**Kick-off: gesture-sensing remote-controlled toy humanoid**

Our buyers want a rechargeable toy robot for children over three. It is driven from a handset or by a hand waved in front of its chest. It should look like a small armoured warrior that steps, dances, lights up, plays music and records a short message. Arms and head must take a pose and hold it. Plan for 200,000 sets a year.

**Targets**
- Carton room for the robot, arms down, in any stance: 310 mm high, 200 mm wide, 125 mm deep.
- Robot and handset together under 550 g, so that a small child can carry them.
- At least 0.1 m/s on hard indoor floors, forwards, backwards and turning, without falling when it starts or stops.
- One hour of mixed play on a charge, at 0.63 W average from a 3.7 V supply, the voltage our approved charger serves.
- Recharged within two hours from a 5 V USB lead with a Micro-B plug. It must not drive off while charging.
- It reacts to a hand 100 mm from the chest.
- The handset works across a living room without aiming, and takes AAA cells (IEC R03, up to 10.5 x 44.5 mm).

**Abuse**
- A child holds the body and pulls one foot with 25 N, sideways or fore and aft.
- A child pushes an arm past its end of travel with 8 N at the fist.
- EN 71-1, ASTM F963 and EN IEC 62115 apply, drops included.

**Cost**
Works cost is 9 US dollars a set, before packing. Anything that adds a motor or a mould has to earn its place.

**Who makes it**
We are a plastics toy factory with our own tool room and hand assembly lines. Moving side cores are slow to build and maintain, so use them only where a piece can't work without one. Line workers have simple hand tools, and no joint may need adjusting.

The designer's answer:

## What a pull on the foot asks for

The 25 N pull on a foot sizes the legs. With the hip 135 mm above the floor, a sideways pull puts 25 x 135 = 3,400 N mm into the hip. A fore-and-aft pull acts 92 mm below the knee.

Normal running is gentle. The robot should weigh about 400 g, so each foot carries about 2 N. The carton's height leaves room for a tall shin, which the drive can use.

## Stepping without balancing

| Choice | Taken | Rejected, and why |
|---|---|---|
| Travel | driven wheels under each boot, hips that swing along | Real steps: boots are about 42 mm wide, with centres 67 mm apart, so the body must shift 33.5 - 21 = 12.5 mm sideways each step. That needs more motors than 9 dollars allows. |
| Foot motor | standing upright in the shin | Lying across: 38 mm over its shaft, against 35.6 mm clear between the shin walls at 35 mm height. |
| Poses | friction joints set by hand | Motors for a neck and three joints in each arm: seven more drives, with wires through every joint. |
| Handset link | 2.4 GHz radio | Infrared needs aiming, and would disturb the infrared hand sensor. |
| Cell | in a backpack | In the chest: changing it would mean opening the torso and freeing the arms. |

Two motors do everything. Running them at different speeds turns the robot, and also swings the legs.

## Legs that keep the soles flat

Each thigh is 43 mm long and swings 20 degrees each way, so the boots part by 2 x 43 x sin 20° = 29 mm. A hidden link 10 mm behind hip and knee makes a parallelogram, which keeps the soles flat. A rocker in the pelvis sends one leg back as the other goes forward.

Under the 25 N pull:
- **Hip post, sideways:** acetal, 10 mm across and cored. At the thigh's inner face its section modulus is about 93 mm³, so 3,400 / 93 = 37 MPa.
- **Link, fore and aft:** 25 x 92 / 10 = 230 N on 4.8 x 3.8 mm, or 13 MPa.
- **Rocker jaw:** 25 x 43 / 10 = 108 N, taken by an I-section.

Two 2.9 N/mm springs on the rocker keep the legs from sliding apart. They give 2 x 2.9 x 8² x (10/15.5)² = 154 N mm per radian of stride. At full stride that costs each foot 154 x 0.35 / (2 x 43) = 0.6 N.

## The foot drive

A 130-size motor runs at about 6,300 rpm without load. An 8:32 crown stage and 10:40 and 12:36 spur stages give 48:1, so the 24 mm tyres turn at 131 rpm.

- **Needed:** 0.6 N for the springs and perhaps 0.3 N for the front idlers skidding in a turn. At 12 mm radius that is 11 mN m.
- **Available:** 20 mN m running. At stall, 2.2 mN m x 48 x 0.68 = 72 mN m.
- **If held:** stall would pull 72 / 12 = 6 N, but a foot carries only 2 N, so the tyres slip first. The controller also limits each motor to 0.45 A.

Crown and middle gear turn on 2 mm steel pins in an acetal case, and the output gear is pressed on the wheel axle. The nylon middle gear meshes only with acetal.

Starts are ramped over 0.2 s. At 0.16 m/s that is 0.8 m/s², which moves the load by about 125 x 0.8 / 9.8 = 10 mm. The driven axle lies only 14.5 mm behind the hips, so little is left if the load is over them. Stops need a ramp too; none is set yet. A heel skid 1 mm off the floor catches a backward tilt.

## Arms and head that hold a pose

O-rings squeezed in moulded seats give the friction, with nothing to adjust. The shoulder swings all round. With no wires in the arm it needs no stop that a child could break. Spread ends at 60 degrees, the elbow at 90 and the neck at 45 each way. The rib that ends the spread is propped on a screw boss. 8 N at the fist, 98 mm from the pivot, puts 8 x 98 / 5.6 = 140 N on it; its stress is still to be worked out.

## Power, senses and wires

0.63 W at 3.7 V is 170 mA. A 200 mAh pouch cell used to 85% gives exactly an hour. The peak is 1.3 A, or 6.5C, so the cell is a 15C type. It has 1.2 mm free to swell.

A slide switch connects the cell either to the robot or to the charger, so the motors are dead while charging. Cell and power lead have different plugs and can't be swapped.

Two infrared emitters flank a 38 kHz receiver behind the chest ports. The speaker sits on a closed ring, with ducts to the chest vents.

Each motor's pair of wires runs through knee, hip and waist with 10 mm of slack at the joints, not drawn yet. Four wires pass the 8 mm neck bore.

## Pieces, and what 200,000 a year asks of them

| Pieces | Material | Process and its demands |
|---|---|---|
| Shells, trim, wheels, handset | ABS | Injection moulding; walls mostly 1.4 to 2 mm, drafted, split so that most features pull straight |
| Visor and lens; diffuser | PC; PS | Injection moulding |
| Hip plates, rocker, leg links, gearbox, idlers, two gears a foot | acetal | Injection moulding; plain greased journals |
| Middle gear | PA6 | Injection moulding |
| Tyres | TPE | Injection moulding; stretched over a bead on the wheel |
| Key mat | silicone | Pressed onto 17 carbon pills |
| Axles; link pins | C10C; 23MnB4 steel | Plated; link pins also knurled and hardened |
| Centring springs | spring steel | Coiled |
| Five boards | FR4 | Reflowed |

The cost aim also decides which pieces are shared. Shoulder pegs, arm shells, elbow links, hip plates and waist halves serve both sides when turned round, which saves their second moulds. Cross holes in boot shells, toe cap, rear helmet and shoulder pegs need side cores as drawn; which of them can go has to be settled before tooling.

Motors with pinions, cell, speaker, microphone, switches, USB socket, O-rings and 2 mm thread-forming screws are bought.

## Building and opening it

1. Close the gearboxes and press on the wheels.
2. Lay gearbox, idlers and toe cap in the outer boot. Add thigh, link and hip plate, then close the boot.
3. Lay rocker, springs, legs and waist in the front pelvis shell, and close it.
4. Fill the torso front, lay in the arms and lower body, plug in the leads, and close.
5. Close the helmet over the neck and bond on the headband.
6. Fit the backpack: tray, power board, cell, then cover.

Two screws open the backpack for a new cell. The boots also unscrew. The torso opens only after backpack and helmet are off, and for the helmet the bonded headband must be broken off.

## Verdicts

| Target | Verdict |
|---|---|
| 310 x 200 x 125 mm | Met: 276 high, 173 wide, 111 deep at full stride |
| Under 550 g | Not shown yet: 460 g is an estimate, to be summed from the pieces' volumes and then weighed |
| 0.1 m/s | To be tested: 118 mm/s by calculation at 20 mN m and 3.7 V, but less on a low cell; if it drops under 0.1 m/s there, the gear ratio must change |
| No fall on starting or stopping | To be tested; the centre of mass is an estimate, and must first be worked out from the pieces |
| One hour at 0.63 W, 3.7 V | To be tested; there is no reserve, so a shortfall means a larger cell |
| Charge in two hours, no driving off | Time to be tested: 200 mAh at 0.2 A is an hour plus the taper. Lock-out met by the switch |
| Hand at 100 mm; radio across a room; lights, music and recording | To be tested |
| AAA cells | Met: the bay is 50 mm long and 22.8 mm wide for two of 44.5 x 10.5 mm |
| Poses hold | To be tested |
| 25 N at a foot, 8 N at a fist | To be tested; post and link are calculated, the joints around them and the arm's stops are not, and must be before release |
| Toy standards | To be tested |
| 9 dollars | Not costed yet, and pieces, moulds and assembly must be priced; two motors, hand-set poses and shared moulds serve it |

Trade-offs I accept:
- Driving without a pause roughly halves the running time.
- Moulded fits leave about 1.1 degrees of free pitch in the trunk, and more at the limits of tolerance.
- There are no encoders. Moves are timed and will drift, and the robot stays in the stride in which it stops.
- An arm must be spread about 8 degrees to swing past the hip.
- Bonded discs cover the forearm screws, so a forearm can't be opened cleanly.

design.py (build123d, millimetres) builds the pieces and their assembly, and ends with product, the parts list, where each made piece names the folder of its shop programs. Part 1 of 4:

FILE: design.py
"""Gesture-sensing toy humanoid, 275 mm tall, with its handset. It faces -y; its left side is +x."""
import math
from bisect import bisect
from functools import cache
from itertools import accumulate

from build123d import *


# Axes
HEAD_Z, SHOULDER_Z, HIP_Z, KNEE_Z = 244.5, 196, 135, 92
LEG_X, LEG_Y = 33.5, 5
THIGH = HIP_Z - KNEE_Z
SPREAD_X, SPREAD_UP = 47, 13  # spread pivot, from the middle and above the swing axis
ELBOW_OUT, ELBOW_DOWN = 12, 37.5  # elbow, from the spread pivot
NECK_RANGE, SPREAD_RANGE, ELBOW_RANGE, STRIDE = 45, 60, 90, 20  # the arms carry no wires, and swing all round with no stop to break
POSE = {1: (-14, 78), -1: (-14, 41)}  # swing and elbow of the left and the right arm
SIDES, STANDING = (1, -1), (Align.CENTER, Align.CENTER, Align.MIN)

# Shells, and their seats for 2 mm thread-forming screws
WALL, DRAFT, PLAY = 1.7, 1, 0.15
PILOT, BOSS_D, CLEAR_D, WELL_D, SEAT, POST_DRAFT = 1.65, 4.2, 2.3, 4.6, 1.5, 0.8
PLUG_D, PLUG_L, DOWEL_D = 3.6, 5, 2.2  # holes for the plugs of solvent-bonded trim, and for locating dowels
ROOT_R, SHUT_OFF = 0.4, 3  # radius at the roots of ribs and bosses; the lean of a window's edge, where steel shuts on steel
GATE_SINK, GATE_ROOM = 0.5, 3.2  # depth and width of the flat or pocket that keeps a gate's vestige off the next piece
FRONT = Plane(origin=(0, 0, 0), x_dir=(0, 0, 1), z_dir=(0, -1, 0))  # rows: z, half widths, back, front
SIDE = Plane(origin=(0, 0, 0), x_dir=(0, 0, 1), z_dir=(1, 0, 0))  # rows: z, back, front, inner, outer

# Head, about the helmet's centre
HELMET_R, BAND_T, HEADBAND_Y = 29.4, 1.2, (-4, 8)
VISOR = [(0, 7.9, 120), (24.2, 5, 1.5), (24.4, -9, 20), (20, -18.6, 4), (0, -21, 60)]
BROW = [(0, 12.6, 60), (17, 9.8, 20), (26.4, 5.1, 0), (26.4, 2, 0)]
CAP = [(8.5, 24.8, 21), (22.5, 14.5, 19), (25.8, 5.2, 0), (25.8, 1, 0)]
EYE = [(0, 3.6), (4, 3.4), (7, 0.6), (17.5, 1.2), (18, -2.2), (6, -7.4), (0, -3.8)]
EAR_D, EAR_CAP_D, EAR_Z, EAR_X = 16, 13.4, -2, (23.6, 31, 33.2)
VISOR_FRAME = (1.8, 0.6)  # the raised rim round the visor: width, height
CREST, CREST_RIBS, BAND_RUNGS = (7, -13.5, 9), (-10, -7, -4), (11, 13.2, 15.4, 17.6, 19.8)  # crest: half width, front, rear
HELMET_SCREWS = [((hand * x, z), spigot) for x, z, spigot in ((18, 14.5, 1), (12, -22.3, 0)) for hand in SIDES]
LIGHT_SCREWS, MASK_POSTS, BAND_PLUG = [(-8, 14), (8, 14)], [(-10.5, 7.2), (10.5, 7.2)], (0, 3.6)
FACE_RESTS, DIFFUSER_POSTS = [(-16.5, -17.4), (16.5, -17.4)], [(-12, -6), (12, -6)]  # posts of the rear shell stand behind the visor's rim and the light board
LIGHT_Y, LIGHT_BOARD, BOARD_T = -12.8, (14, -8, 17.5), 1.2  # half width, bottom, top
NECK_D, NECK_FLANGE, NECK_RING, NECK_BORE = 15, (17.6, -26.2, -24.9), (14, -23.7), 8  # the ring is greased
CORD, SQUEEZE = 1.5, 0.2  # O-ring cord, and the share by which it is squeezed

# Torso, about the middle of the shoulder axis: z, half width, back, front, fullness
CHEST = [(-39.5, 19, 14, 15, 2.8), (-31, 26.8, 16.5, 18.8, 2.8), (-21, 33.6, 17.3, 20, 2.9), (-14, 34.6, 17.5, 20.3, 3), (-5, 31.3, 17.5, 20.3, 3.3),
         (5, 29.3, 17.4, 18.6, 3.3), (12, 27.6, 16, 14.5, 3), (16.8, 22.5, 11, 9, 2.7)]
COLLAR = [(-8, 9.5, 10, 21.7, 4.5), (0, 14.5, 10, 21.7, 4.5), (7, 17.6, 10.5, 21, 4.5), (13, 17.8, 12.5, 18.6, 4.2), (19.8, 15.5, 12.5, 13, 3.6)]
SCOOP, SOCKET_R, SOCKET_X = (6.5, 16.8), (13.6, 10.5), (29.5, 32.6)
BREAST = [(9, -15.8, 0), (20.5, -7, 6), (24, -2.4, 1), (27.5, -1.6, 0), (25, 8.5, 3), (20, 12.5, 0), (9, 12.5, 0)]
THROAT = (2.8, 17.4, 19.4, -8.1)  # the plate on the neck: half width, bottom, top, face
PORT_D, PORT_PITCH, PORT_Z = 8.6, 10, 7
RECEIVER = (8, 5.4, 4.4)  # the pocket for a 38 kHz infrared receiver, over its legs
RING_D, RING_Z, RING_Y, LENS_D, KEY_D, KEY_Z, KEY_TRAVEL = 25, -10, -22.2, 11, 6.5, -26.5, 0.3
KEY_TOP, KEY_FLANGE, KEY_PLAY, TACT_H = -21.2, -16.8, 0.4, 5
KEY_FLAT = 3.6  # on the key's flange: it keeps the gate's vestige off the bore
OVAL, OVAL_AT, OVAL_LEAN = (12, 9.4), (17.5, -30.5), (27, 19)  # it leans outward and downward
VENTS, FLANK_SLOTS = [(14.6, -17), (12.8, -21), (16.6, -21)], [(-25.5, -18), (-29.6, -27.8)]
TORSO_SCREWS, BOARD_SCREWS = [(-21, 10.8), (21, 10.8)], [(x, z) for x in (-20.8, 20.8) for z in (-22, -2.5)]
SENSOR_SCREWS, CLAMP_SCREWS = [(-16.8, 4.8), (16.8, 4.8)], [(-14.1, -12.6), (14.1, -12.6)]
MAIN_Y, SENSOR_Y, INSERT_T = -4.6, -10.5, 1.2
MAIN_BOARD, SENSOR_BOARD = [(12.5, -30.8), (12.5, -26), (24, -26), (24, 1.5)], [(20, 1.8), (20, 6.6), (17.6, 7.8), (13.8, 11.4)]
AERIAL_TAB = (24, 30.4, -18, -9)  # on the main board, whose x is the robot's -x; it is bare of copper
# Sockets on the main board (x, z, ways), their pitch and the height of a plug
SOCKETS = {"left motor": (3, -21.5, 2), "right motor": (-3, -21.5, 2), "power": (12, -17.5, 2), "microphone": (20.2, -8.5, 2), "light": (10.5, -1.4, 4), "sensor": (0, -1.4, 5), "speaker": (-12, -1.4, 2)}
WAY_PITCH, PLUG_H, POWER_PLUG = 1.25, 3.6, (2, 6)  # Molex PicoBlade; JST PH, and the height of JST EH too
WIRE_D, SENSOR_PADS, LIGHT_SOCKET, HANDSET_SOCKET = 0.8, (0, 3.5), (0, -4.5), (-13, 30)
SPEAKER_D, SPEAKER_Z, SPEAKER_Y, SPEAKER_T, MIC_AT, MIC_Y = 23, -10.4, -14, 4.5, (26, -15.5), 7
# The speaker's rim lies on a closed ring. Two ducts lead from there to the vents, and the clamp is their lid
SPEAKER_RIM, DUCT, DUCT_WALL = (1, 1.6), [(5, -16.5), (11.4, -22.4), (17.9, -22.4), (17.9, -19.5), (15.6, -15.4), (6, -13)], 1.2  # rim: width of its seat, height
CLAMP_Y = SPEAKER_Y + SPEAKER_RIM[1]

# Backpack, in the torso's frame: z, half width, height of the cover
PACK = [(-37, 16, 8), (-32, 21.5, 13), (-22, 23.5, 15.5), (0, 24.5, 15), (12, 23.5, 12), (20, 19, 8), (24.5, 11, 4)]
PACK_Y, PACK_DISC_D, PACK_DISC_AT = (17.7, 28), 14, (24, -25.5)  # floor and seam; the disc's x and z
TRAY_SCREWS, COVER_SCREWS = [(-15.5, -5), (15.5, -5)], [(0, 19), (0, -23.6)]
TRAY_SEAT_D = 5.4  # each tray screw clamps a flat foot of the tray on a pad of the torso
PACK_WIRES, PACK_WINDOW = (15.6, -13.4), (6, 7.5)  # through torso and tray; it passes a 2-way JST EH plug, 3.8 x 7
# The power board carries switch, charging socket, charger and lamp, and the sockets for the cell and for the lead to the main board
POWER_BOARD, POWER_SCREWS, POWER_Y, POWER_HOLE = [(14.2, -35), (18.3, -31), (19.6, -27), (19.6, -18.6)], [(-8.4, -21.8), (8.4, -21.8)], 25.5, 4.8
POWER_SOCKETS, LAMP_AT, LAMP_D = {"cell": (-15.6, -23), "lead": (15.2, -23)}, (13.2, -32), 3
SWITCH, SWITCH_TRAVEL, KNOB, POLE_PITCH, SWITCH_X, PANEL_Z = (12.8, 6.8, 6.4), 2.2, 3, 4.7, -7.2, -35  # SS12D11 angled slide switch
USB, USB_X, USB_Z, USB_TAB = (7.5, 2.6, 5), 6, -36.8, 4.7  # USB Micro-B socket, Molex 105017; its mouth, and half the board's tab under it
SWITCH_Y, USB_Y = (POWER_Y + BOARD_T + high / 2 for high in (SWITCH[1], USB[1]))
CELL, CELL_Z, CELL_PAD = (20.5, 5.2, 32), -0.5, (16, 1, 24)  # 502030 high-rate pouch cell with its protection board, on foam tape
CELL_SWELL = 1.2  # free over the cell: the cover's ribs bear on the fence round it
CELL_Y = PACK_Y[0] + WALL + 0.02 + CELL_PAD[1]

# Shoulder peg, about the swing axis: diameters, and x from the middle
PEG_D, PEG_NECK, PEG_RING, PEG_X = 13, 9.6, 8, (26.2, 26.5, 29.4, 30.8, 32.8, 43)
TRUNNION_D, HUB_D, CHEEK_Y, STOP_R, FINGER_R, STRUT_Y = 5, 8, (6.8, 9.6), 6.5, 1.6, 4.3
ARM_SCREW, ARM_FACE, BRIDGE_X = (0, -SPREAD_UP), 6, 0.6  # on a bridge; reached through the hollow peg, or past it with the arm spread
STOP_GUSSET = 1.2  # it props the rib that ends the spread on the boss of the arm screw, and clears the bridge
# Upper arm, about the spread pivot: z, half depth, inner face, outer face, seam
UPPER_ARM = [(-33, 9, 2.4, 19.8, 15), (-29, 11.2, 0, 22, 14.2), (-21, 13.5, -5, 23.3, 11), (-9, 14, -10, 20.8, 4.3), (1, 13.2, -13, 14.8, 0.6), (9, 10, -9, 7, -1.4), (13.4, 5, -5, 1.2, -2)]
ARM_PINS, ARM_DISC_D, ARM_DISC_Z, DISC_TILT, ARM_RIBS = [(-9.2, -9.3), (9.2, -9.3)], 9, -7, 27, (4, 7, -17, -20)
ARM_PANEL = [(6.2, -26, 1), (8.3, -14, 30), (8.3, -4, 30), (6.3, 9.5, 1)]  # raised, round the disc and the ribs
ELBOW_R, LINK_W, LINK_H, ELBOW_EAR_X = 7, 8, 9, 8.8
ELBOW_HUB_R = 3.7  # the hub of each ear shuts the friction ring in the link's counterbore
# Forearm, about the elbow
FOREARM = [(-54.5, 5, 15, 22, 19.4), (-50, 10.8, 7.5, 24.5, 19), (-44, 14.3, -0.5, 25.8, 17.8), (-37, 15.7, -5, 26, 16), (-28, 15.7, -6.2, 24.3, 12.8), (-18, 13.6, -6.1, 20, 9), (-13, 9.2, -5.6, 14.6, 6.8), (-8.8, 3.6, 3, 9.5, 5.8)]
FOREARM_DISC_D, FOREARM_SCREW = 17, (0, -22.5)
FOREARM_DENTS, DENT_D, DENT_X = [(15.1, -22.2), (15.7, -24.8)], 1.9, 12.6  # beside the seam; they run out in the line of draw
LINK_DOWEL, FOREARM_PINS = (0, -28.8), [(-6.5, -43), (6.5, -43)]
WRIST, WRIST_TILT = (7.2, -46.6), 34
FIST = [(0, -7.6, 7.6, 8.8), (-5.5, -9.2, 9, 10.4), (-12, -8.8, 8, 10.1), (-16.5, -5, 4.6, 9.4)]  # z, palm side, back, half width
FIST_ROOM, FINGER_PITCH = [(0, -6.4, 6.4, 7.6), (-11, -6.2, 6.2, 7.4), (-14.2, -3.4, 3.4, 7.2)], 4.8

# Pelvis, about the hip's height: x from the middle, bottom, top, depth in front
PELVIS = [(0, -21.7, 19, 18), (8, -20.4, 19.2, 17.7), (16, -17.6, 19.4, 16.8), (20.5, -16.8, 18.6, 16.8), (24, -16, 16.8, 16)]
PELVIS_BACK = 4  # the rear is this much deeper
SHIELD, PELVIS_CREASE = [(4, -13.3), (6.5, -8.5), (5.6, 1.5)], [(15.6, 15), (14.2, 9.8), (18.6, 4.6)]
PELVIS_TABS, CROTCH_SCREW = [(-15.2, 11), (15.2, 11)], (0, -14.5)
POST_RIBS = (0.8, 2, CROTCH_SCREW[1], 8)  # two ribs tie the rocker's post to the crotch boss and the rim: inner and outer face, bottom, top
ROCKER_FLOAT = 0.8  # the rocker drifts along its post as the cranks swing
ROCKER_ARM, ROCKER_T, ROCKER_POST, CRANK, CRANK_X = 15.5, 5, 6.4, 10, 0.5
# The springs, 2.9 N/mm, give 150 N mm a radian of stride against 85 from the weight. They keep the legs from sliding apart, and leave the tyres' grip for walking:
# the robot stays in the stride in which it stops. The controller finds the stops by the motors' current, and times the way back to the middle.
SPRING_X, SPRING_D, SPRING_WIRE, SPRING_Z, SPRING_FREE, SPRING_CUP = 8, 4.6, 0.6, (-13.6, -3.6), 12.5, 3
HIP_PLATE, HIP_PLATE_X, PLATE_RIB, PLATE_LAP = (11.5, 12, 2.1), 19.6, (2.2, 4.4), 2.4  # half length, half height, thickness; inner face; ribs from and to; overlap of the pelvis wall

# Waist, about the hip's height: its front outline, and z, half width, depth of its bulges
WAIST_OUTLINE = [(6.9, 8.6, 9), (15.2, 17.3, 2), (15.2, 21.5, 2), (6.4, 29.6, 2)]
WAIST = [(7, 25, 16), (12, 24, 13.8), (17, 21, 10.6), (20, 19, 9.5), (23, 21, 14), (27, 24, 16.4), (31, 26, 17.6)]
TAB_T, WIRE_WAY = 1.5, 9
WAIST_LEDGE = (0.7, 10)  # the waist's rear rim bears on this ledge of the deeper pelvis shell: how far it stands off the notch at the seam, and its front edge

# Thigh, about the hip: z, back, front, half width
HIP_R, HIP_POINT, HIP_X, THIGH_WALL = 16.5, (9.5, -9.5), (-9, 15.5), 1.5
THIGH_ROWS = [(-37, 11.5, 11.5, 8), (-33, 14, 13.6, 9.6), (-27, 15.8, 14.8, 11), (-20, 15.8, 15.4, 11), (-10, 12.5, 14.6, 7.6)]
TONGUE_R, TONGUE_W, THIGH_FLUTE = 12.5, 14.6, (-8.2, 10.5)  # the floor of the flute in the inner and the outer face
TONGUE_BACK, TENDON = 2.9, (14.5, 4.2)  # tongue and thigh stand out behind, round the link: by how much; back and half width
LINK_Y, LINK, EYE_D, STOP_D = 10, (4.8, 3.8), 6.6, 5.6  # parallel link behind hip and knee, its section and eyes; the collar that ends the stride
KNEE_POST, HIP_POST, HIP_CORE, HIP_JOURNAL = 6.4, 10, 5.8, 7  # at the thigh's seam; the hip post's core and its outer journal
HIP_FIT, POST_FIT, EYE_FIT = 0.15, 0.1, 0.1  # greased; each bore tapers with its post. The weight seats the posts, and 1.1 degrees of the trunk's pitch stay free
LINK_PIN, LINK_PIN_L, LINK_SEAT, LINK_PIN_X = 3, 20, 2.97, -15  # knurled steel pins of link and crank, their holes, the upper one's inner end
HIP_TIP_D, HIP_TIP_X = 4.4, (2, 8, 10)  # where the journal starts and ends, and the tip
HIP_WIRE, WIRE_NOTCH, PLUG_WINDOW = (0, -8.5), 3, (9.7, 5.8)  # the motor lead lies in a notch of the hip plate; its plug passes a window in the thigh: radius, width
THIGH_SCREWS, HIP_DISC_SCREW = [(-7, -23), (-7.5, 6.6)], (0, 8)
DISC_KEY = (7.2, 1.2, 1.5)  # a rib of the hip disc lies across the hip screw's well, and keeps the disc from turning: length, thickness, depth

# Boot, on the floor under the knee: z, back, front, half width
SHIN = [(3, 32, 24.5, 21), (18, 31.5, 24.5, 20.6), (35, 30.5, 24, 19.8), (64, 28.5, 22.3, 18.6), (79, 24, 20.8, 17.8), (86, 20.5, 19.8, 17), (89, 17.5, 18, 15.4)]
TOE = [(-47, 11.5, 12), (-41.5, 19.3, 17), (-34, 24.3, 20.4), (-24, 27.2, 21.9), (-12, 27, 22.3), (3, 19, 18.5)]  # y, height over the welt, half width
BOOT_WALL, WELT_Z, SOLE_Z, SOLE_T, SOLE_DROP = 2, 8, 3, 1.8, 0.7
KNEE_EAR_R, KNEE_EAR_X, KNEE_DISC_D = 13, (7.6, 13.5), 19
KNEE_GAP = [(-11.4, 86.1, 0), (14.3, 86.1, 0), (15.9, 89.5, 0), (15.9, 110, 0), (-14.9, 110, 0), (-14.9, 91, 0)]  # at the ears
ANKLE_Z, ANKLE_R, ANKLE_X, ANKLE_DISC_D = 29, (14.5, 10), (21, 25.5), 15.5
BAND = [(-30, 80, 0), (-10, 78.8, 8), (0.5, 71.5, 4), (12, 82, 6), (35, 83.5, 0), (35, 77, 0), (15.5, 76, 6), (2, 59, 5), (-11, 64.8, 10), (-30, 65.6, 0)]
BAND_DEPTH, BAND_PEGS, BUCKLE = 0.8, [(-9, 72), (8.5, 72.5)], (7, 68, 83.5)  # buckle: half width, bottom, top
TOE_SEAM, BUCKLE_LINES = [(-8.2, 2), (-9, 11), (-12, 17.5), (-16.5, 22.5)], (72.5, 75.3)
TOE_CAP, TOE_PIN = [(0, -24.6, 0), (13.6, -25.2, 1), (11.5, -39.5, 7), (0, -43.5, 12)], (-33, 20.2)
SKID, SKID_W = [(29.9, 4, 0), (29.9, 1, 0.4), (31.3, 1, 0.4), (31.3, 4, 0)], 5.5  # under the heel: it catches the robot when it rocks back
BOOT_SCREWS, SOLE_SCREW, SOLE_SEAT = [(-41, 16), (21, 66.5)], (14, -13), 4.2

# Foot drive, in the boot's frame: 8:32 crown, 10:40 and 12:36 spur stages
MODULE, SHIFT, TEETH = 0.5, 0.3, ((8, 32), (10, 40), (12, 36))
WHEEL_D, RIM_D, WHEEL_W, WHEEL_X, AXLE_D, AXLE_L = 24, 19, 5, 9.3, 2, 30
BEAD, TYRE_STRETCH = 0.5, 0.2  # on the radius
AXLE = (14.5, WHEEL_D / 2)
MIDDLE_WAY, CROWN_WAY = 135, 115  # direction from each shaft to the next
IDLER_D, IDLER_Y, IDLER_X = 14, -32, 6
MOTOR, MOTOR_UP, MOTOR_SHAFT, MOTOR_TAIL = (20, 15, 25), 13.2, 9.4, (2.3, 3.6)  # FA-130, 38 over its shaft; behind the can, its collar and shaft end
CASE_W, CASE_WALL, PIN_L = 9, 1.2, 16
CROWN_X, MIDDLE_X, OUTPUT_X = (-4.2, -2.65, -1.7, 2.4), (-1, 2, 6), (2.6, 5.6, 7.6)
GATE_AT, GATE_D = (0, 3.2), 2  # the gates of middle and output gear are sunk in the wheel's back
CASE_SCREWS, CASE_PEGS = [(14.6, 36), (-10.2, 19), (-13.8, 62)], [(0, 65), (-5, 26)]

# Handset, about the middle of its seam; its nose points to +y
HANDSET = [(0, 60), (5, 56.5), (12, 52.3), (21, 49.3), (26.3, 43.5), (27.2, 35.5), (25.7, 28), (25, 17), (21, 3), (19.8, -14), (19.4, -30), (20.8, -38.5), (17, -49.5), (9, -57.8), (0, -60)]
HANDSET_H = (8.2, 15.4)  # above and below the seam
PAD_Y, KEY_PITCH, KEY_ROWS = 37, 11, (7.2, -3.4, -14)
HANDSET_SCREWS, DOOR_SCREWS = [(-20, 39.5), (20, 39.5), (-6, -34), (6, -34)], [(0, 6.4), (0, -52)]
BOARD_RESTS = [(hand * x, y) for hand in SIDES for x, y in ((8, -8), (15, 17))]
HANDSET_BOARD, KEYS_Z, MAT_T = [(10, -38), (17, -22), (17.3, 5), (22, 18), (23.3, 43), (3, 54.6)], 2.6, 1.2
SKIRT, STROKE, PILL, KEY_GAP = (0.7, 0.8, 0.45), 0.8, (3, 0.5), 0.2  # each key stands on a sloping skirt that snaps through: run, rise, width; its carbon pill
AIR_WAY = (1.5, 0.3, -21, 53)  # a groove under each column of keys lets their air out and in: width, depth, ends
HANDSET_SEAT, DOOR_SCREW = -1.4, (10, 1.4, 5.5)  # where the screws bear; the door's captive screws: length, and the diameter and length of their neck
HANDSET_LAMP, HEEL_STRIP = (0, 52.8), [(17, -45.6), (15, -49.6), (11.4, -53.8)]
AAA_D, AAA_L, BAY, BAY_Y, BAY_Z = 10.5, 44.5, (11.4, 25), -22.8, (-3, -14)  # IEC R03 cells; bay: half width and length
HANDSET_AT = Pos(-127, 22, 62) * Rot(0, 0, 30) * Rot(0, 15, 0) * Rot(90, 0, 0)


def section(x, y0, y1, z0, z1, n, mid, side, slope, shear):
    """Half an outline across X: y0 to y1 wide at height mid, up to z1 or down to z0. n: 2 an ellipse, 6 nearly square. Slope and shear are its draft."""
    y, half, high = (y0 + y1) / 2, (y1 - y0) / 2, (z1 if side > 0 else z0) - mid
    lean = min(slope * abs(high), 0.6 * half)
    turns = [k * math.pi / 200 for k in range(201)]
    rise = [abs(math.sin(t)) ** (2 / n) if 0 < k < 200 else 0 for k, t in enumerate(turns)]
    fine = [(y + (half - lean * r) * math.copysign(abs(math.cos(t)) ** (2 / n), math.cos(t)), high * r) for t, r in zip(turns, rise)]
    run = [0, *accumulate(math.dist(a, b) for a, b in zip(fine, fine[1:]))]
    spots = [(bisect(run, s := run[-1] * k / 12) - 1, s) for k in range(1, 12)]
    points = [fine[0], *([u + (v - u) * (s - run[i]) / (run[i + 1] - run[i]) for u, v in zip(fine[i], fine[i + 1])] for i, s in spots), fine[-1]]
    ways = [Vector(way * shear * abs(high), -lean, way * high).normalized() * (run[-1] / 12) for way in (1, -1)]
    arch = Edge.make_spline([Vector(x + shear * abs(v), u, mid + v) for u, v in points], ways, parameters=list(range(13)), scale=False)
    return Wire([arch, Edge.make_line((x, y0, mid), (x, y1, mid))])


def even(rows, count):
    """Rows at even steps, on curves that pass through the given ones and never overshoot them."""
    steps = [math.hypot(b[0] - a[0], max(abs(v - u) for u, v in zip(a[1:5], b[1:5]))) for a, b in zip(rows, rows[1:])]
    rates = [[(v - u) / h for u, v in zip(a, b)] for a, b, h in zip(rows, rows[1:], steps)]
    slopes = [rates[0], *([2 * p * q / (p + q) if p * q > 0 else 0 for p, q in zip(a, b)] for a, b in zip(rates, rates[1:])), rates[-1]]
    out = []
    for i in range(count):
        s, k = i * sum(steps) / (count - 1), 0
        while k < len(steps) - 1 and s > steps[k]:
            s, k = s - steps[k], k + 1
        t, h = s / steps[k], steps[k]
        out.append([(1 + 2 * t) * (1 - t) ** 2 * a + t * (1 - t) ** 2 * h * p + t * t * (3 - 2 * t) * b + t * t * (t - 1) * h * q
                    for a, b, p, q in zip(rows[k], rows[k + 1], slopes[k], slopes[k + 1])])
    return out


def inset(rows, wall, side, ends):
    """The rows of the room that a wall leaves. It runs past the seam, and past an end that is open."""
    fine, out = even(rows, 240), []
    for r in fine:
        near = [(q, math.sqrt(wall ** 2 - (q[0] - r[0]) ** 2)) for q in fine if abs(q[0] - r[0]) < wall]
        y0, y1, z0, z1 = (way * max(way * q[i] + step for q, step in near) for i, way in ((1, 1), (2, -1), (3, 1), (4, -1)))
        inside = fine[0][0] + wall * ends[0] <= r[0] <= fine[-1][0] - wall * ends[1]
        if inside and y1 - y0 > 3 and side * ((z1 if side > 0 else z0) - r[6]) > 0.5:
            out.append([r[0], y0, y1, z0, z1, r[5], r[6] - side])
    out = out[:-4:8] + out[-1:]
    out[0][0] -= not ends[0]
    out[-1][0] += not ends[1]
    return out


def body(rows, side, at, wall=0, ends=(True, True), count=13):
    """Half a smooth solid through rows (x, y0, y1, z0, z1, n, mid), on one side of its seam; with wall, the room inside it."""
    rows, slope = even(inset(rows, wall, side, ends) if wall else rows, count), math.tan(math.radians(1.5 * DRAFT))
    near = [(rows[max(k - 1, 0)], rows[min(k + 1, count - 1)]) for k in range(count)]
    steep = [min(math.hypot(1, max(abs(b[1] - a[1]), abs(b[2] - a[2])) / (b[0] - a[0])), 4) for a, b in near]
    shears = [slope * (ends[0] * (1 - k / (count - 1)) - ends[1] * k / (count - 1)) for k in range(count)]
    return Solid.make_loft([at * section(*r, side, slope * s, shear) for r, s, shear in zip(rows, steep, shears)])


def facing(axis, at=0):
    """The sketch plane that looks along an axis: y and z are drawn on X, x and z on Y, x and y on Z."""
    return {"x": Plane.YZ.offset(at), "y": Plane.XZ.offset(-at), "z": Plane.XY.offset(at)}[axis]


def spot(axis, at, along):
    return facing(axis, along).from_local_coords(tuple(at))


def outline(points, radius=0):
    """A polygon whose corners are rounded by radius, or by the third number of a point."""
    edges, ends = [], []
    for a, b, c in zip(points[-1:] + points[:-1], points, points[1:] + points[:1]):
        corner, r = Vector(b[:2]), b[2] if len(b) > 2 else radius
        u, v = (Vector(a[:2]) - corner).normalized(), (Vector(c[:2]) - corner).normalized()
        half = math.acos(u.dot(v)) / 2
        ends.append((corner + u * r / math.tan(half), corner + (u + v).normalized() * r * (1 / math.sin(half) - 1), corner + v * r / math.tan(half)))
    for this, after in zip(ends, ends[1:] + ends[:1]):
        if (this[0] - this[2]).length > 1e-6:
            edges.append(Edge.make_three_point_arc(*this))
        edges.append(Edge.make_line(this[2], after[0]))
    return Wire(edges)


def grown(points, by):
    """The corners of a polygon whose sides move outward."""
    turn = math.copysign(1, sum(a[0] * b[1] - a[1] * b[0] for a, b in zip(points, points[1:] + points[:1])))
    out = []
    for a, b, c in zip(points[-1:] + points[:-1], points, points[1:] + points[:1]):
        u, v = (Vector(b[:2]) - Vector(a[:2])).normalized(), (Vector(c[:2]) - Vector(b[:2])).normalized()
        move = Vector(u.Y + v.Y, -u.X - v.X) * (turn * by / (1 + u.dot(v)))
        out.append((b[0] + move.X, b[1] + move.Y, *(max(r + by * turn * math.copysign(1, u.cross(v).Z), 0.1) if r else 0 for r in b[2:])))
    return out


def prism(axis, points, start, end, draft=DRAFT, radius=0):
    """A polygon, true to size at start, drawn to end; it narrows by the draft on its way."""
    points = [(*p[:2], p[2] if len(p) > 2 else radius) for p in points]
    first = facing(axis, start) * outline(points)
    if not draft:
        return Solid.extrude(Face(first), spot(axis, (0, 0), end - start))
    return Solid.make_loft([first, facing(axis, end) * outline(grown(points, -abs(end - start) * math.tan(math.radians(draft))))], ruled=True)


def box(u0, u1, v0, v1):
    return [(u0, v0), (u1, v0), (u1, v1), (u0, v1)]


def both(points):
    """An outline from its right half."""
    return points + [(-p[0], *p[1:]) for p in reversed(points) if p[0]]


def stroke(points, width):
    """The outline of a groove that runs up or down through points."""
    return [(u - width / 2, v) for u, v in points] + [(u + width / 2, v) for u, v in reversed(points)]


def polar(radius, angle, centre=(0, 0)):
    return centre[0] + radius * math.cos(math.radians(angle)), centre[1] + radius * math.sin(math.radians(angle))


def rod(axis, at, d, start, end, draft=0):
    """A post or pin, d across at start; it narrows by the draft on its way to end."""
    base = Plane(spot(axis, at, start), z_dir=spot(axis, (0, 0), end - start))
    length = abs(end - start)
    return Solid.make_cone(d / 2, d / 2 - length * math.tan(math.radians(draft)), length, base) if draft else Solid.make_cylinder(d / 2, length, base)


def turned(axis, at, profile, radius=0):
    """A profile of (radius, place along the axis), revolved."""
    way = spot(axis, (0, 0), 1)
    across = Plane(spot(axis, at, 0), x_dir=facing(axis).x_dir, z_dir=facing(axis).x_dir.cross(way))
    return Solid.revolve(Face(across * outline(profile, radius)), 360, Axis(spot(axis, at, 0), way))


def ball(radius, axis="z"):
    return Solid.make_sphere(radius, facing(axis))


def cut(*tools):
    add(list(tools), mode=Mode.SUBTRACT)


def keep(tool):
    add(tool, mode=Mode.INTERSECT)


def flipped(shape):
    return shape.mirror(Plane.YZ)


def slab(axis, start, end):
    return prism(axis, box(-150, 150, -150, 150), start, end, 0)


def reach(solid, axis, at, way):
    """How far a solid goes along an axis at that place."""
    hits = solid.find_intersection_points(Axis(spot(axis, at, -100 * way), spot(axis, (0, 0), way)))
    return way * max(way * tuple(point)["xyz".index(axis)] for point, _ in hits)


def hollow(room, fittings=(), proud=None):
    """Takes the room out and leaves ribs and bosses standing in it, on past the seam where they reach into proud."""
    cut(room.cut(*fittings) if fittings else room)
    if proud:
        add([solid for fitting in fittings if (piece := fitting & proud) for solid in piece.solids()])


def level(shape, axis, at):
    """The edges whose middles lie so far along an axis."""
    return shape.edges().filter_by_position(axis, at - 0.01, at + 0.01)


def inside_corners(solid, longer=0):
    """The sharp inside corners of a solid that are more than so long."""
    normals = {}
    for face in solid.faces():
        for edge in face.edges():
            if edge.length > longer:
                normals.setdefault(edge, []).append(face.normal_at(edge @ 0.5))
    return ShapeList(edge for edge, sides in normals.items() if sides[0].cross(sides[-1]).dot(edge % 0.5) < -0.7)


def boss(axis, at, face, way, d=BOSS_D):
    """A screw boss from its face to the wall; way is where the screw points."""
    return rod(axis, at, d, face, face + 30 * way, -POST_DRAFT)


def hole(axis, at, face, floor):
    return rod(axis, at, PILOT, face, floor, 0.7)


def pilot(axis, at, face, way, room):
    """A pilot hole, cored down to the wall."""
    return hole(axis, at, face, reach(room, axis, at, way) - 0.3 * way)


def socket_hole(axis, at, floor, way):
    """The hole that takes a trim piece's plug; it opens toward way."""
    return rod(axis, at, PLUG_D, floor, floor + 14 * way, -POST_DRAFT)


def lug(tip, root, radius):
    """The outline of a tab that is round about its tip."""
    turn = math.degrees(math.atan2(tip[1] - root[1], tip[0] - root[0]))
    return [polar(radius * math.sqrt(2), turn + a, tip) + (radius - 0.05,) for a in (-45, 45)] + [polar(radius, turn + a, root) + (0,) for a in (90, -90)]


def well(axis, at, face, way, spigot=1):
    """The tube that leads a screw from outside to the boss of the other half, and takes the boss's tip."""
    return rod(axis, at, WELL_D + 2.4, face + spigot * way, face - 45 * way, -POST_DRAFT)


def well_bore(axis, at, face, way, spigot=1):
    tip = [(BOSS_D / 2 + 0.4, face + 1.01 * way), (BOSS_D / 2 + 0.1, face + 0.6 * way), (BOSS_D / 2 + 0.1, face)] if spigot else []
    seat, far = face - SEAT * way, face - 50 * way
    return turned(axis, at, [(0, face + 1.01 * way), *tip, (CLEAR_D / 2, face if spigot else face + 1.01 * way), (CLEAR_D / 2, seat), (WELL_D / 2, seat),
                             (WELL_D / 2 + 50 * math.tan(math.radians(POST_DRAFT)), far), (0, far)])


def pin(axis, at, d, tip, root, draft=POST_DRAFT):
    """A moulded pin with a lead-in, d across at its tip."""
    way = math.copysign(1, root - tip)
    return turned(axis, at, [(0, tip), (d / 2 - 0.3, tip), (d / 2, tip + 0.3 * way), (d / 2 + abs(root - tip) * math.tan(math.radians(draft)), root), (0, root)])


def tapered(d, towards_root):
    """The diameter of a drafted post or bore, so far from where it is d across."""
    return d + 2 * towards_root * math.tan(math.radians(POST_DRAFT))


def arc_slot(radius, start, end, width, centre=(0, 0)):
    """The outline that a round pin sweeps about a centre."""
    way = lambda r, a: polar(r, a, centre)
    cap = lambda a, turn: polar(width / 2, a + turn, way(radius, a))
    outer, inner = radius + width / 2, radius - width / 2
    return Face(Wire([Edge.make_three_point_arc(way(outer, start), way(outer, (start + end) / 2), way(outer, end)), Edge.make_three_point_arc(way(outer, end), cap(end, 90), way(inner, end)),
                      Edge.make_three_point_arc(way(inner, end), way(inner, (start + end) / 2), way(inner, start)), Edge.make_three_point_arc(way(inner, start), cap(start, -90), way(outer, start))]))


def drawn(axis, face, start, end):
    return Solid.extrude(facing(axis, start) * face, spot(axis, (0, 0), end - start))


def screwed(axis, at, seat, way):
    """The place of a screw whose head bears at seat."""
    return Plane(spot(axis, at, seat), z_dir=spot(axis, (0, 0), -way)).location


def other_hand(piece):
    with BuildPart() as part:
        add(piece)
        mirror(about=Plane.YZ, mode=Mode.REPLACE)
    return part.part


def trim_disc(d, rise, rings=()):
    """A domed trim disc on z = 0 with a hollow plug under it; rings are the radii at which it steps up."""
    steps = [point for k, r in enumerate(rings) for point in ((r, 1.2 + 0.5 * k), (r - 0.3, 1.6 + 0.5 * k))]
    with BuildPart() as disc:
        add(turned("z", (0, 0), [(0, 0), (d / 2, 0), (d / 2 - 0.05, 1, 0.5), *(steps or [(d / 4, rise, 6)]), (0, rise)]))
        add(pin("z", (0, 0), PLUG_D - PLAY, 0.4 - PLUG_L, 0))
        cut(hole("z", (0, 0), 0.4 - PLUG_L, 0))
    return disc.part


# Foot drive
def centres(stage):
    return MODULE * sum(TEETH[stage]) / 2  # the play of the gears on their pins adds to the backlash


MIDDLE = polar(centres(2), MIDDLE_WAY, AXLE)
CROWN = polar(centres(1), CROWN_WAY, MIDDLE)
MOTOR_Z = CROWN[1] + MOTOR_UP
RATIOS = [wheel / pinion for pinion, wheel in TEETH]


def tooth_angle(teeth, shift, radius):
    """Half the angle of an involute tooth at a radius, 20 degree pressure angle, thinned for backlash."""
    involute, pressure, pitch = lambda a: math.tan(a) - a, math.radians(20), MODULE * teeth / 2
    thick = MODULE * (math.pi / 2 + 2 * shift * math.tan(pressure)) - 0.04
    return thick / 2 / pitch + involute(pressure) - involute(math.acos(min(pitch * math.cos(pressure) / radius, 1)))


def gear(teeth, shift, first):
    """A spur gear's outline with a tooth in the direction first."""
    pitch = MODULE * teeth / 2
    root, tip = pitch + MODULE * (shift - 1.25), pitch + MODULE * (shift + 1)
    foot, edges = max(root, pitch * math.cos(math.radians(20))), []
    for k in range(teeth):
        point = lambda r, way, n=k: polar(r, first + 360 * n / teeth + way * math.degrees(tooth_angle(teeth, shift, r)))
        flank = lambda way: Edge.make_three_point_arc(*(point(r, way) for r in (foot, (foot + tip) / 2, tip)))
        edges += [flank(-1), Edge.make_line(point(tip, -1), point(tip, 1)), flank(1), Edge.make_line(point(root, 1), point(root, -1, k + 1))]
        edges += [Edge.make_line(point(root, way), point(foot, way)) for way in SIDES if foot > root + 0.01]
    return Face(Wire(edges))


def crown_tooth():
    """One tooth of the face gear, pointing up; its flanks lean more toward the rim."""
    pinion, wheel = TEETH[0]
    sections = []
    for radius in (7.9, 9.2):
        rolling = radius * pinion / wheel
        slope = math.tan(math.acos(MODULE * pinion / 2 * math.cos(math.radians(20)) / rolling))
        half = lambda x: math.pi * radius / wheel - rolling * tooth_angle(pinion, 0, rolling) - (rolling + x) * slope - 0.08
        root, tip = CROWN_X[1] - 0.1, CROWN_X[2]
        sections.append(Wire.make_polygon([(root, -half(root), radius), (tip, -half(tip), radius), (tip, half(tip), radius), (root, half(root), radius)]))
    return Solid.make_loft(sections, ruled=True)


@cache
def make_crown_gear():
    back, face, _, end = CROWN_X
    with BuildPart() as part:
        add(rod("x", (0, 0), 18.8, back, face))
        add([crown_tooth().rotate(Axis.X, 360 * (k + 0.5) / TEETH[0][1]) for k in range(TEETH[0][1])])
        add(drawn("x", gear(TEETH[1][0], SHIFT, CROWN_WAY + 180), face, end))
        cut(rod("x", (0, 0), AXLE_D + 0.2, back, end))
    return part.part


@cache
def make_middle_gear():
    back, face, end = MIDDLE_X
    with BuildPart() as part:
        add(drawn("x", gear(TEETH[1][1], -SHIFT, CROWN_WAY + 180 / TEETH[1][1]), back, face))
        add(drawn("x", gear(TEETH[2][0], SHIFT, MIDDLE_WAY + 180), face, end))
        cut(turned("x", (0, 0), [(2.4, back), (2.5, back + 1.3), (7.5, back + 1.3), (7.6, back)]), rod("x", (0, 0), AXLE_D + 0.2, back, end))
        add(rod("x", GATE_AT, GATE_D, back + GATE_SINK, face, -DRAFT))
    return part.part


@cache
def make_output_gear():
    back, face, end = OUTPUT_X
    with BuildPart() as part:
        add(drawn("x", gear(TEETH[2][1], -SHIFT, MIDDLE_WAY + 180 / TEETH[2][1]), back, face))
        cut(turned("x", (0, 0), [(2.4, face), (2.5, face - 1.3), (6.5, face - 1.3), (6.6, face)]))
        add(rod("x", (0, 0), 4.8, face, end, DRAFT))
        cut(rod("x", (0, 0), AXLE_D - 0.04, back, end), rod("x", GATE_AT, GATE_D, back + GATE_SINK, back, -10))
    return part.part


def make_motor():
    wide, flat, long = MOTOR
    with BuildPart() as part:
        Cylinder(wide / 2, long, align=STANDING)
        Box(flat, wide, 2 * long, mode=Mode.INTERSECT)
        add([rod("z", (0, 0), 6, 0, -1.6), rod("z", (0, 0), 10, long, long + MOTOR_TAIL[0])])
        add([prism("z", box(x - 0.8, x + 0.8, -7.2, -6.8), long, long + 2, 0) for x in (-2, 2)])  # terminals
        cut(rod("z", (0, 0), AXLE_D + 0.06, -1.6, long + MOTOR_TAIL[0]))
    return part.part


def make_motor_shaft():
    with BuildPart() as part:
        add(rod("z", (0, 0), AXLE_D, -MOTOR_SHAFT, MOTOR[2] + MOTOR_TAIL[1]))
        add(drawn("z", gear(TEETH[0][0], 0, 180), -6.7, -2.6))  # the pinion comes pressed on
    return part.part


def steel_pin(d, length):
    with BuildPart() as part:
        Cylinder(d / 2, length, align=STANDING)
        chamfer(part.edges().filter_by(GeomType.CIRCLE), 0.2)
    return part.part


def make_axle():
    return steel_pin(AXLE_D, AXLE_L)


def make_idler_axle():
    return steel_pin(AXLE_D, AXLE_L)


def make_link_pin():
    """It is knurled next to z = 0."""
    return steel_pin(LINK_PIN, LINK_PIN_L)


def wheel(d, crown, tight):
    bore = (AXLE_D - tight) / 2
    with BuildPart() as part:
        add(rod("z", (0, 0), d, 0, WHEEL_W))
        fillet(part.edges().filter_by(GeomType.CIRCLE), crown)
        cut(turned("z", (0, 0), [(2.3, WHEEL_W), (2.4, 1.5), (d / 2 - 1.7, 1.5), (d / 2 - 1.6, WHEEL_W)]))
        cut(turned("z", (0, 0), [(0, 0), (AXLE_D / 2 + 0.3, 0), (bore, 0.35), (bore, WHEEL_W), (0, WHEEL_W)]))
    return part.part


def make_wheel():
    with BuildPart() as part:
        add(wheel(RIM_D, 1, 0.03))
        add(turned("z", (0, 0), [(RIM_D / 2 - 0.2, WHEEL_W / 2 - 1), (RIM_D / 2 + BEAD, WHEEL_W / 2), (RIM_D / 2 - 0.2, WHEEL_W / 2 + 1)]))  # keeps the tyre on
    return part.part


def make_idler():
    return wheel(IDLER_D, 1.2, 0.02)


def make_tyre():
    bore, middle = RIM_D / 2 - TYRE_STRETCH, WHEEL_W / 2
    with BuildPart() as part:
        add(turned("z", (0, 0), [(bore, 0), (WHEEL_D / 2, 0, 1), (WHEEL_D / 2, WHEEL_W, 1), (bore, WHEEL_W), (bore, middle + 0.9), (bore + BEAD + 0.1, middle), (bore, middle - 0.9)]))
    return part.part


def case_cavity(grow, start, end):
    """Round the three wheels and the motor."""
    y, top = CROWN[0], MOTOR_Z + MOTOR[2] + MOTOR_TAIL[1] + 0.5
    tubs = [rod("x", at, 2 * (r + grow), start, end, DRAFT) for at, r in ((AXLE, 9.85), (MIDDLE, 10.9), (CROWN, 10))]
    return tubs + [prism("x", grown(box(y - 10.3, y + 10.3, CROWN[1] + 2, top), grow), start, end, radius=0.9 + grow)]


def gearbox_half(side):
    y, floor = CROWN[0], side * (CASE_W - CASE_WALL)
    hubs = {1: ((CROWN, CROWN_X[3] + 0.2), (MIDDLE, MIDDLE_X[2] + 0.2)), -1: ((CROWN, CROWN_X[0] - 0.2), (MIDDLE, MIDDLE_X[0] - 0.2))}[side]
    with BuildPart() as part:
        add(case_cavity(CASE_WALL, 0, side * CASE_W))
        fillet(level(part, Axis.X, side * CASE_W), 1.5 * CASE_WALL)
        add([rod("x", at, WELL_D + 2.6 if side > 0 else BOSS_D + 1, 0, side * CASE_W, POST_DRAFT) for at in CASE_SCREWS])
        add([prism("x", [(at[0], at[1] - 1), (y, at[1] - 1), (y, at[1] + 1), (at[0], at[1] + 1)], 0, side * (CASE_W - 1), POST_DRAFT) for at in CASE_SCREWS])
        cut(*case_cavity(0, 0, floor))
        fillet(level(part, Axis.X, floor), CASE_WALL / 2)
        add([rod("x", at, 4.4, x, floor, -DRAFT) for at, x in hubs])
        if side < 0:
            add(rod("x", (y, CROWN[1] + 7.5), 2.6, CROWN_X[0] - 0.2, floor, -DRAFT))  # backs the crown's rim against the pinion
        for z, d in ((MOTOR_Z - 1.4, 6.2), (MOTOR_Z + MOTOR[2] + 0.1, 10.2)):  # cradles for the motor's two bearing collars
            add(prism("x", box(y - 10.6, y + 10.6 if d < 10 else y + 6, z, z + 1.3), floor, 0, 0.5) - rod("z", (0, y), d, z - 1, z + 3)
                - prism("x", box(y - 11, y - 5.5, MOTOR_Z + 5, 90), -10, 10, 0))
        fillet(level(inside_corners(part.part), Axis.X, floor), ROOT_R)
        add([pin("x", at, 3, side * (CASE_W + 3), side * (CASE_W - CASE_WALL / 2)) for at in CASE_PEGS])
        cut(*[rod("x", at, AXLE_D - 0.025 if side < 0 else AXLE_D + 0.1, 0, side * (PIN_L / 2 + 0.05)) for at in (CROWN, MIDDLE)])
        cut(rod("x", AXLE, AXLE_D + 0.2, 0, side * CASE_W), rod("z", (0, y - 7), 4.6, MOTOR_Z + MOTOR[2] + 1.5, 80))
        cut(*[well_bore("x", at, 0, -1, 0) if side > 0 else hole("x", at, 0, floor) for at in CASE_SCREWS])
    return part.part


@cache
def make_gearbox_case():
    return gearbox_half(-1)


@cache
def make_gearbox_lid():
    return gearbox_half(1)


# Boot
BOOT_FACE = 6  # where the bosses of the outer half meet the wells of the inner one
KNEE = (0, KNEE_Z)


@cache
def shin_skin(side, wall=0, grow=0):
    rows = [(z, -back - grow, front + grow, -w - grow, w + grow, 4.2, 0) for z, back, front, w in [(-2, *SHIN[0][1:])] + SHIN[1:]]
    return body(rows, side, SIDE, wall, ends=(False, True), count=19)


@cache
def toe_skin(side, wall=0):
    nose = [(TOE[0][0] - 2.4 * math.sqrt(1 - f * f), TOE[0][1] * f, TOE[0][2] * f) for f in (0.25, 0.6)]
    rows = [(y, WELT_Z - high, WELT_Z + high, -w, w, 2.4, 0) for y, high, w in nose + TOE]
    return body(rows, side, Plane(origin=(0, 0, 0), x_dir=(0, 1, 0), z_dir=(1, 0, 0)), wall)


@cache
def boot_skin(side, wall=0):
    with BuildPart() as skin:
        add([shin_skin(side, wall), toe_skin(side, wall)])
        cut(prism("x", box(-70, 60, -40, SOLE_Z - bool(wall)), -side * 2, side * 40, -0.8 * (not wall)))
        cut(prism("x", grown([(-16.5, 93), (0, 73.5, 9), (16.5, 93)], wall), side * (11.5 - wall), side * 30, -DRAFT))
        root, face, r = side * (KNEE_EAR_X[0] - bool(wall)), side * (KNEE_EAR_X[1] - wall), KNEE_EAR_R - wall
        add(turned("x", KNEE, [(0, root), (r, root), (r - 0.2, face - side * 0.7, 2.5 - wall), (r - 3.2, face), (0, face)]))
        rim, face, r = side * (ANKLE_X[0] - wall / 2), side * (ANKLE_X[1] - wall), ANKLE_R[0] - wall
        add(turned("x", (0, ANKLE_Z), [(0, side * 12), (r + 0.3, side * 12), (r, rim, 2), (ANKLE_R[1] - wall / 2, face, 1), (0, face)]))
    return skin.part


def toe_window(grow=0):
    return prism("z", grown(both(TOE_CAP), grow), 23, 42, 0)


def knee_gap(side, grow=0):
    """The opening in the cuff for the thigh's tongue."""
    return prism("x", grown(KNEE_GAP, grow), side * (KNEE_EAR_X[0] + grow), -side, -SHUT_OFF)

def boot_half(side):
    room, outer = boot_skin(side, BOOT_WALL), side > 0
    x, y = SOLE_SCREW
    with BuildPart() as part:
        add(boot_skin(side))
        fittings = [(boss if outer else well)("x", at, BOOT_FACE, 1) for at in BOOT_SCREWS]
        fittings += [boss("x", at, side * (CASE_W + PLAY), side, 5.6) for at in CASE_PEGS]
        fittings += [boss("x", (IDLER_Y, IDLER_D / 2), side * (IDLER_X + WHEEL_W + 0.3), side, 4.8)]
        fittings += [boss("x", at, side * 12.5, side, 4.6) for at in BAND_PEGS]
        fittings += [boss("x", (LINK_Y, KNEE_Z), side * KNEE_EAR_X[0], side, 6.4), boss("x", TOE_PIN, side * 1.35, side, 4.8)]
        fittings += [prism("x", box(y - 2, y + 2, SOLE_SEAT + SEAT + 0.06, SOLE_SEAT + 8), side * (x - 2.2), side * 25, -POST_DRAFT)]
        fittings += [boss("x", (0, ANKLE_Z), ANKLE_X[1] - PLUG_L, 1, 6.2)] * outer
        hollow(room, fittings, slab("x", 0, -side * 10))
        add(prism("x", SKID, 0, side * SKID_W))
        cut(knee_gap(side), toe_window())
        groove = prism("x", box(-60, -4, WELT_Z - 0.3, WELT_Z + 0.3), -side, side * 30, -0.8) & prism("z", box(-30, 30, -60, -8), 0, 12, 0)
        cut(groove - toe_skin(side).moved(Location((-side * 0.35, 0.35, 0))))
        inward = Location((-side * 0.4, 0, 0))
        cut(prism("x", stroke(TOE_SEAM, 0.8), side * 15, side * 25, -0.8) - toe_skin(side).moved(inward) - shin_skin(side).moved(inward))
        cut(prism("x", BAND, -side * 0.5, side * 25, -0.8) - shin_skin(side, BAND_DEPTH + 0.1))
        face = side * KNEE_EAR_X[1]
        if outer:
            add([pin("x", KNEE, tapered(KNEE_POST, -KNEE_EAR_X[0]), -KNEE_EAR_X[0], face - 1), pin("x", TOE_PIN, 2.4, -3.6, 1.5)])
            cut(rod("x", KNEE, PLUG_D + 0.16, face + 0.7, 0.3, POST_DRAFT), hole("x", KNEE, -KNEE_EAR_X[0], -1), socket_hole("x", (0, ANKLE_Z), ANKLE_X[1] - PLUG_L - 0.1, 1))
            cut(*[pilot("x", at, BOOT_FACE, 1, room) for at in BOOT_SCREWS], rod("x", (LINK_Y, KNEE_Z), LINK_SEAT, 0, LINK_PIN_L / 2))
        else:
            add(turned("x", KNEE, [(0, face), (9.3, face), (8.6, face - 1.2, 1), (0, face - 1.8)]))
            add(rod("x", KNEE, WELL_D + 2.4, -KNEE_EAR_X[0], face + 1, -DRAFT))
            add(turned("x", (0, ANKLE_Z), [(0, -ANKLE_X[1]), (7.6, -ANKLE_X[1]), (7.2, -ANKLE_X[1] - 0.7), (5.6, -ANKLE_X[1] - 0.7), (5.2, -ANKLE_X[1] - 0.3), (0, -ANKLE_X[1] - 0.7)]))
            cut(well_bore("x", KNEE, -KNEE_EAR_X[0], 1, 0), *[well_bore("x", at, BOOT_FACE, 1) for at in BOOT_SCREWS])
            cut(rod("x", (LINK_Y, KNEE_Z), LINK_PIN + 0.12, 0, -LINK_PIN_L / 2 - 0.5), rod("x", TOE_PIN, 2.6, 0, -4.1))
        cut(*[rod("x", at, 3.2, side * CASE_W, reach(room, "x", at, side) - side, 0.8) for at in CASE_PEGS])
        cut(rod("x", (IDLER_Y, IDLER_D / 2), AXLE_D + 0.2, 0, side * (AXLE_L / 2 + 0.5)), hole("z", (side * x, y), SOLE_SEAT + SEAT, SOLE_SEAT + 6.9))
        cut(*[rod("x", at, DOWEL_D, side * 12, side * 25) for at in BAND_PEGS])
    return part.part


@cache
def make_left_boot_outer():
    return boot_half(1)


@cache
def make_left_boot_inner():
    return boot_half(-1)


def make_right_boot_outer():
    return other_hand(make_left_boot_outer())


def make_right_boot_inner():
    return other_hand(make_left_boot_inner())


@cache
def make_shin_band_left():
    half, low, top = BUCKLE
    with BuildPart() as part:
        add(shin_skin(1, grow=0.3) & prism("x", grown(BAND, -0.12), -0.5, 25, 0.8))
        add((shin_skin(1, grow=1.2) & prism("y", both([(0, low - 0.2, 0), (half, low, 2.5), (half, top, 2.5), (0, top + 0.2, 0)]), -32, -12, 0)) - shin_skin(1, grow=0.1))
        add(shin_skin(1, grow=1.7) & prism("y", both([(0, low + 2.1, 0), (half - 2, low + 2.3, 2), (half - 2, top - 5.6, 0.5), (0, top - 5.4, 0)]), -32, -12, 0))
        cut(*[prism("y", [(-1, z - 0.25), (half, z - 0.4), (half, z + 0.4), (-1, z + 0.25)], -32, -12, 0) - shin_skin(1, grow=1.35).moved(Location((-0.2, 0, 0))) for z in BUCKLE_LINES])
        hollow(shin_skin(1, BAND_DEPTH))
        add([pin("x", at, DOWEL_D - PLAY, 12.8, reach(shin_skin(1), "x", at, 1) - 0.2, 0) for at in BAND_PEGS])
    return part.part


@cache
def make_shin_band_right():
    return other_hand(make_shin_band_left())


@cache
def make_toe_cap():
    y, z = TOE_PIN
    with BuildPart() as part:
        add(toe_skin(1).moved(Location((0, 0, 0.4))) & toe_window(-PLAY))
        tab = prism("z", box(-1, 1, y - 3.3, y + 3.3), 34, z - 3, 0.8)
        hollow(toe_skin(1, 1.3), [tab])
        add(tab & prism("z", box(0, 5, -60, 0), 0, 26, 0))
        mirror(about=Plane.YZ)
        cut(rod("x", TOE_PIN, 2.75, -2, 2))
    return part.part


@cache
def make_sole():
    low, top = SOLE_Z - SOLE_DROP, SOLE_Z - SOLE_DROP + SOLE_T
    edge = max(Face.make_rect(200, 200, Plane.XY.offset(SOLE_Z + 0.1)).intersect(boot_skin(1, BOOT_WALL + 0.3)).faces(), key=lambda face: face.area)
    with BuildPart() as part:
        add(Solid.extrude(edge.moved(Location((0, 0, low - SOLE_Z - 0.1))), (0, 0, SOLE_T)))
        keep(slab("x", 0, 30))
        add(rod("z", SOLE_SCREW, WELL_D + 2.6, top, SOLE_SEAT + SEAT, DRAFT))
        cut(well_bore("z", SOLE_SCREW, SOLE_SEAT + SEAT, 1, 0))
        cut(prism("z", box(-5, WHEEL_X + WHEEL_W + 0.8, AXLE[0] - 10, AXLE[0] + 10), 0, 6, 0, 1))
        cut(prism("z", box(IDLER_X - 0.8, IDLER_X + WHEEL_W + 0.8, IDLER_Y - 7.2, IDLER_Y + 7.2), 0, 6, 0, 1))
        mirror(about=Plane.YZ)
    return part.part


def make_knee_disc():
    return trim_disc(KNEE_DISC_D, 2.2)


def make_ankle_disc():
    return trim_disc(ANKLE_DISC_D, 2)


# Thigh
def egg(grow, drop=0):
    """The hip drum's outline: a circle about the hip, drawn to a blunt point toward the knee."""
    big, small, top, low = HIP_R + grow, HIP_POINT[0] + grow, (0, -drop), (0, HIP_POINT[1] - drop)
    turn = -math.degrees(math.asin((big - small) / -HIP_POINT[1]))
    a, b, c, d = polar(big, turn, top), polar(big, 180 - turn, top), polar(small, 180 - turn, low), polar(small, turn, low)
    return Wire([Edge.make_three_point_arc(a, polar(big, 90, top), b), Edge.make_line(b, c), Edge.make_three_point_arc(c, polar(small, -90, low), d), Edge.make_line(d, a)])


@cache
def thigh_skin(side, wall=0):
    start, end = -side * bool(wall), HIP_X[side > 0] - side * wall
    steps = [(start, 0, 0), (end / 3, -0.25, 0.1), (end * 2 / 3, -0.9, 0.4), (end, -2.6, 1)] if side > 0 else [(start, 0, 0), (end + 0.8, -0.2, 0), (end, -0.9, 0)]
    with BuildPart() as skin:
        add(body([(z, -back, front, -0.79 * w, w, 3.2, 0) for z, back, front, w in THIGH_ROWS], side, SIDE, wall, count=8))
        cut(rod("x", (0, -THIGH), 2 * (KNEE_EAR_R + 0.5 + wall), side * (TONGUE_W / 2 - 0.1 - wall), side * 20, -DRAFT))
        add(Solid.make_loft([facing("x", x) * egg(grow - wall, drop) for x, grow, drop in steps], ruled=side < 0))
        r = TONGUE_R - wall
        add(prism("x", box(-r, r + TONGUE_BACK, -THIGH - r, r - THIGH), start, side * (TONGUE_W / 2 - wall), DRAFT, r - 0.1))
        add(prism("x", box(4, TENDON[0] - wall, -THIGH, -3), start, side * (TENDON[1] - wall)))
    return skin.part


def wire_slot(side, grow=0):
    """The way for the motor's wires through the rim of the tongue."""
    return prism("x", grown([polar(r, a, (0, -THIGH)) for r, a in ((8, 228), (15, 228), (15, 268), (8, 268))], grow), -side, side * (3 + grow), 3)


def knee_bore(side, grow=0):
    return rod("x", (0, -THIGH), KNEE_POST + POST_FIT + grow, 0, side * 12, -side * POST_DRAFT)


def thigh_half(side):
    room, outer, knee = thigh_skin(side, THIGH_WALL), side > 0, (0, -THIGH)
    floors = [HIP_X[1] - THIGH_WALL, TONGUE_W / 2 - THIGH_WALL]  # of the outer shell's drum and tongue
    if outer:
        room = room.fillet(THIGH_WALL / 2, [edge for x in floors for edge in level(room, Axis.X, x)])
    with BuildPart() as part:
        add(thigh_skin(side))
        fittings = [(well if outer else boss)("x", at, 0, -1) for at in THIGH_SCREWS]
        fittings += [boss("x", knee, 0, side, KNEE_POST + 2.8), boss("x", (0, 0), HIP_TIP_X[0] + 0.2 if outer else 0, side, (HIP_JOURNAL if outer else HIP_POST) + 2.8)]
        if outer:
            fittings += [boss("x", HIP_DISC_SCREW, HIP_X[1] - 7, 1), prism("x", lug(THIGH_SCREWS[1], (0, 0), 2.3), HIP_TIP_X[0] + 0.5, 20, -0.8)]
        else:
            fittings += [boss("x", (-CRANK, 0), CRANK_X + 1.3, -1, 6), prism("x", box(-CRANK - 0.6, -CRANK + 0.6, -13, 0), -1.3, -10, -0.8), prism("x", box(-15.5, -5.5, -1.2, 1.2), -0.5, -10, -0.8)]
            fittings += [prism("x", lug(THIGH_SCREWS[1], (-CRANK, 0), 0.8), -1.3, -10, -0.8)]
            fittings += [drawn("x", arc_slot(LINK_Y, -STRIDE, STRIDE, STOP_D + 5.4), -10, -6.2)]
        hollow(room, fittings, slab("x", 0, -side * 10))
        if outer:
            fillet(inside_corners(part.part, 20), ROOT_R)  # the bosses of hip, knee and lower screw
        cut(knee_bore(side), wire_slot(side), drawn("x", arc_slot(LINK_Y, -STRIDE - 2, STRIDE + 2, LINK_PIN + 0.6, knee), side * 3, side * 9))
        if outer:
            start, shoulder, seat, r = HIP_TIP_X[0], HIP_TIP_X[1] + 0.15, HIP_TIP_X[2] - 0.2, (HIP_JOURNAL + POST_FIT) / 2
            cut(turned("x", (0, 0), [(0, start), (r + 0.5, start), (r, start + 0.5), (tapered(2 * r, start - shoulder) / 2, shoulder), (HIP_TIP_D / 2 + 0.2, shoulder), (HIP_TIP_D / 2 + 0.2, seat),
                                     (3.7, seat), (3.85, 20), (0, 20)]))
            cut(hole("x", HIP_DISC_SCREW, HIP_X[1], HIP_X[1] - 7.5), *[well_bore("x", at, 0, -1) for at in THIGH_SCREWS])
        else:
            cut(rod("x", (0, 0), HIP_POST + HIP_FIT, 0, -12, -POST_DRAFT), rod("x", (-CRANK, 0), LINK_SEAT, CRANK_X, -12), *[pilot("x", at, 0, -1, room) for at in THIGH_SCREWS])
            cut(drawn("x", arc_slot(LINK_Y, -STRIDE + 0.7, STRIDE - 0.7, STOP_D + 0.25), -10, -6), drawn("x", arc_slot(PLUG_WINDOW[0], 258, 282, PLUG_WINDOW[1]), -10, -6))
        y, z = THIGH_SCREWS[0]
        cut(prism("x", box(y - 2.8, y + 18, z - 2, z + 2), THIGH_FLUTE[outer], side * 14, -10, 1.8))
    return part.part


@cache
def make_left_thigh_outer():
    return thigh_half(1)


@cache
def make_left_thigh_inner():
    return thigh_half(-1)


def make_right_thigh_outer():
    return other_hand(make_left_thigh_outer())


def make_right_thigh_inner():
    return other_hand(make_left_thigh_inner())


@cache
def make_hip_disc():
    long, thick, deep = DISC_KEY
    with BuildPart() as part:
        add(Solid.make_loft([facing("x", x) * egg(grow, 1) for x, grow in ((0, -3.3), (1, -3.4), (1.9, -5))], ruled=True))
        add(turned("x", (0, 0.5), [(0, 1), (10.3, 1), (10.2, 2.3), (5, 3.4, 15), (0, 3.4)]))
        cut(turned("x", (0, -1.5), [(0, 0), (6, 0), (5.6, 1.2), (0, 1.6)]), well_bore("x", HIP_DISC_SCREW, 0, -1, 0))
        add(prism("x", box(-long / 2, long / 2, -thick / 2, thick / 2), 2, -deep))
        chamfer(level(part, Axis.X, -deep).filter_by(Axis.Z), 0.4)
    return part.part
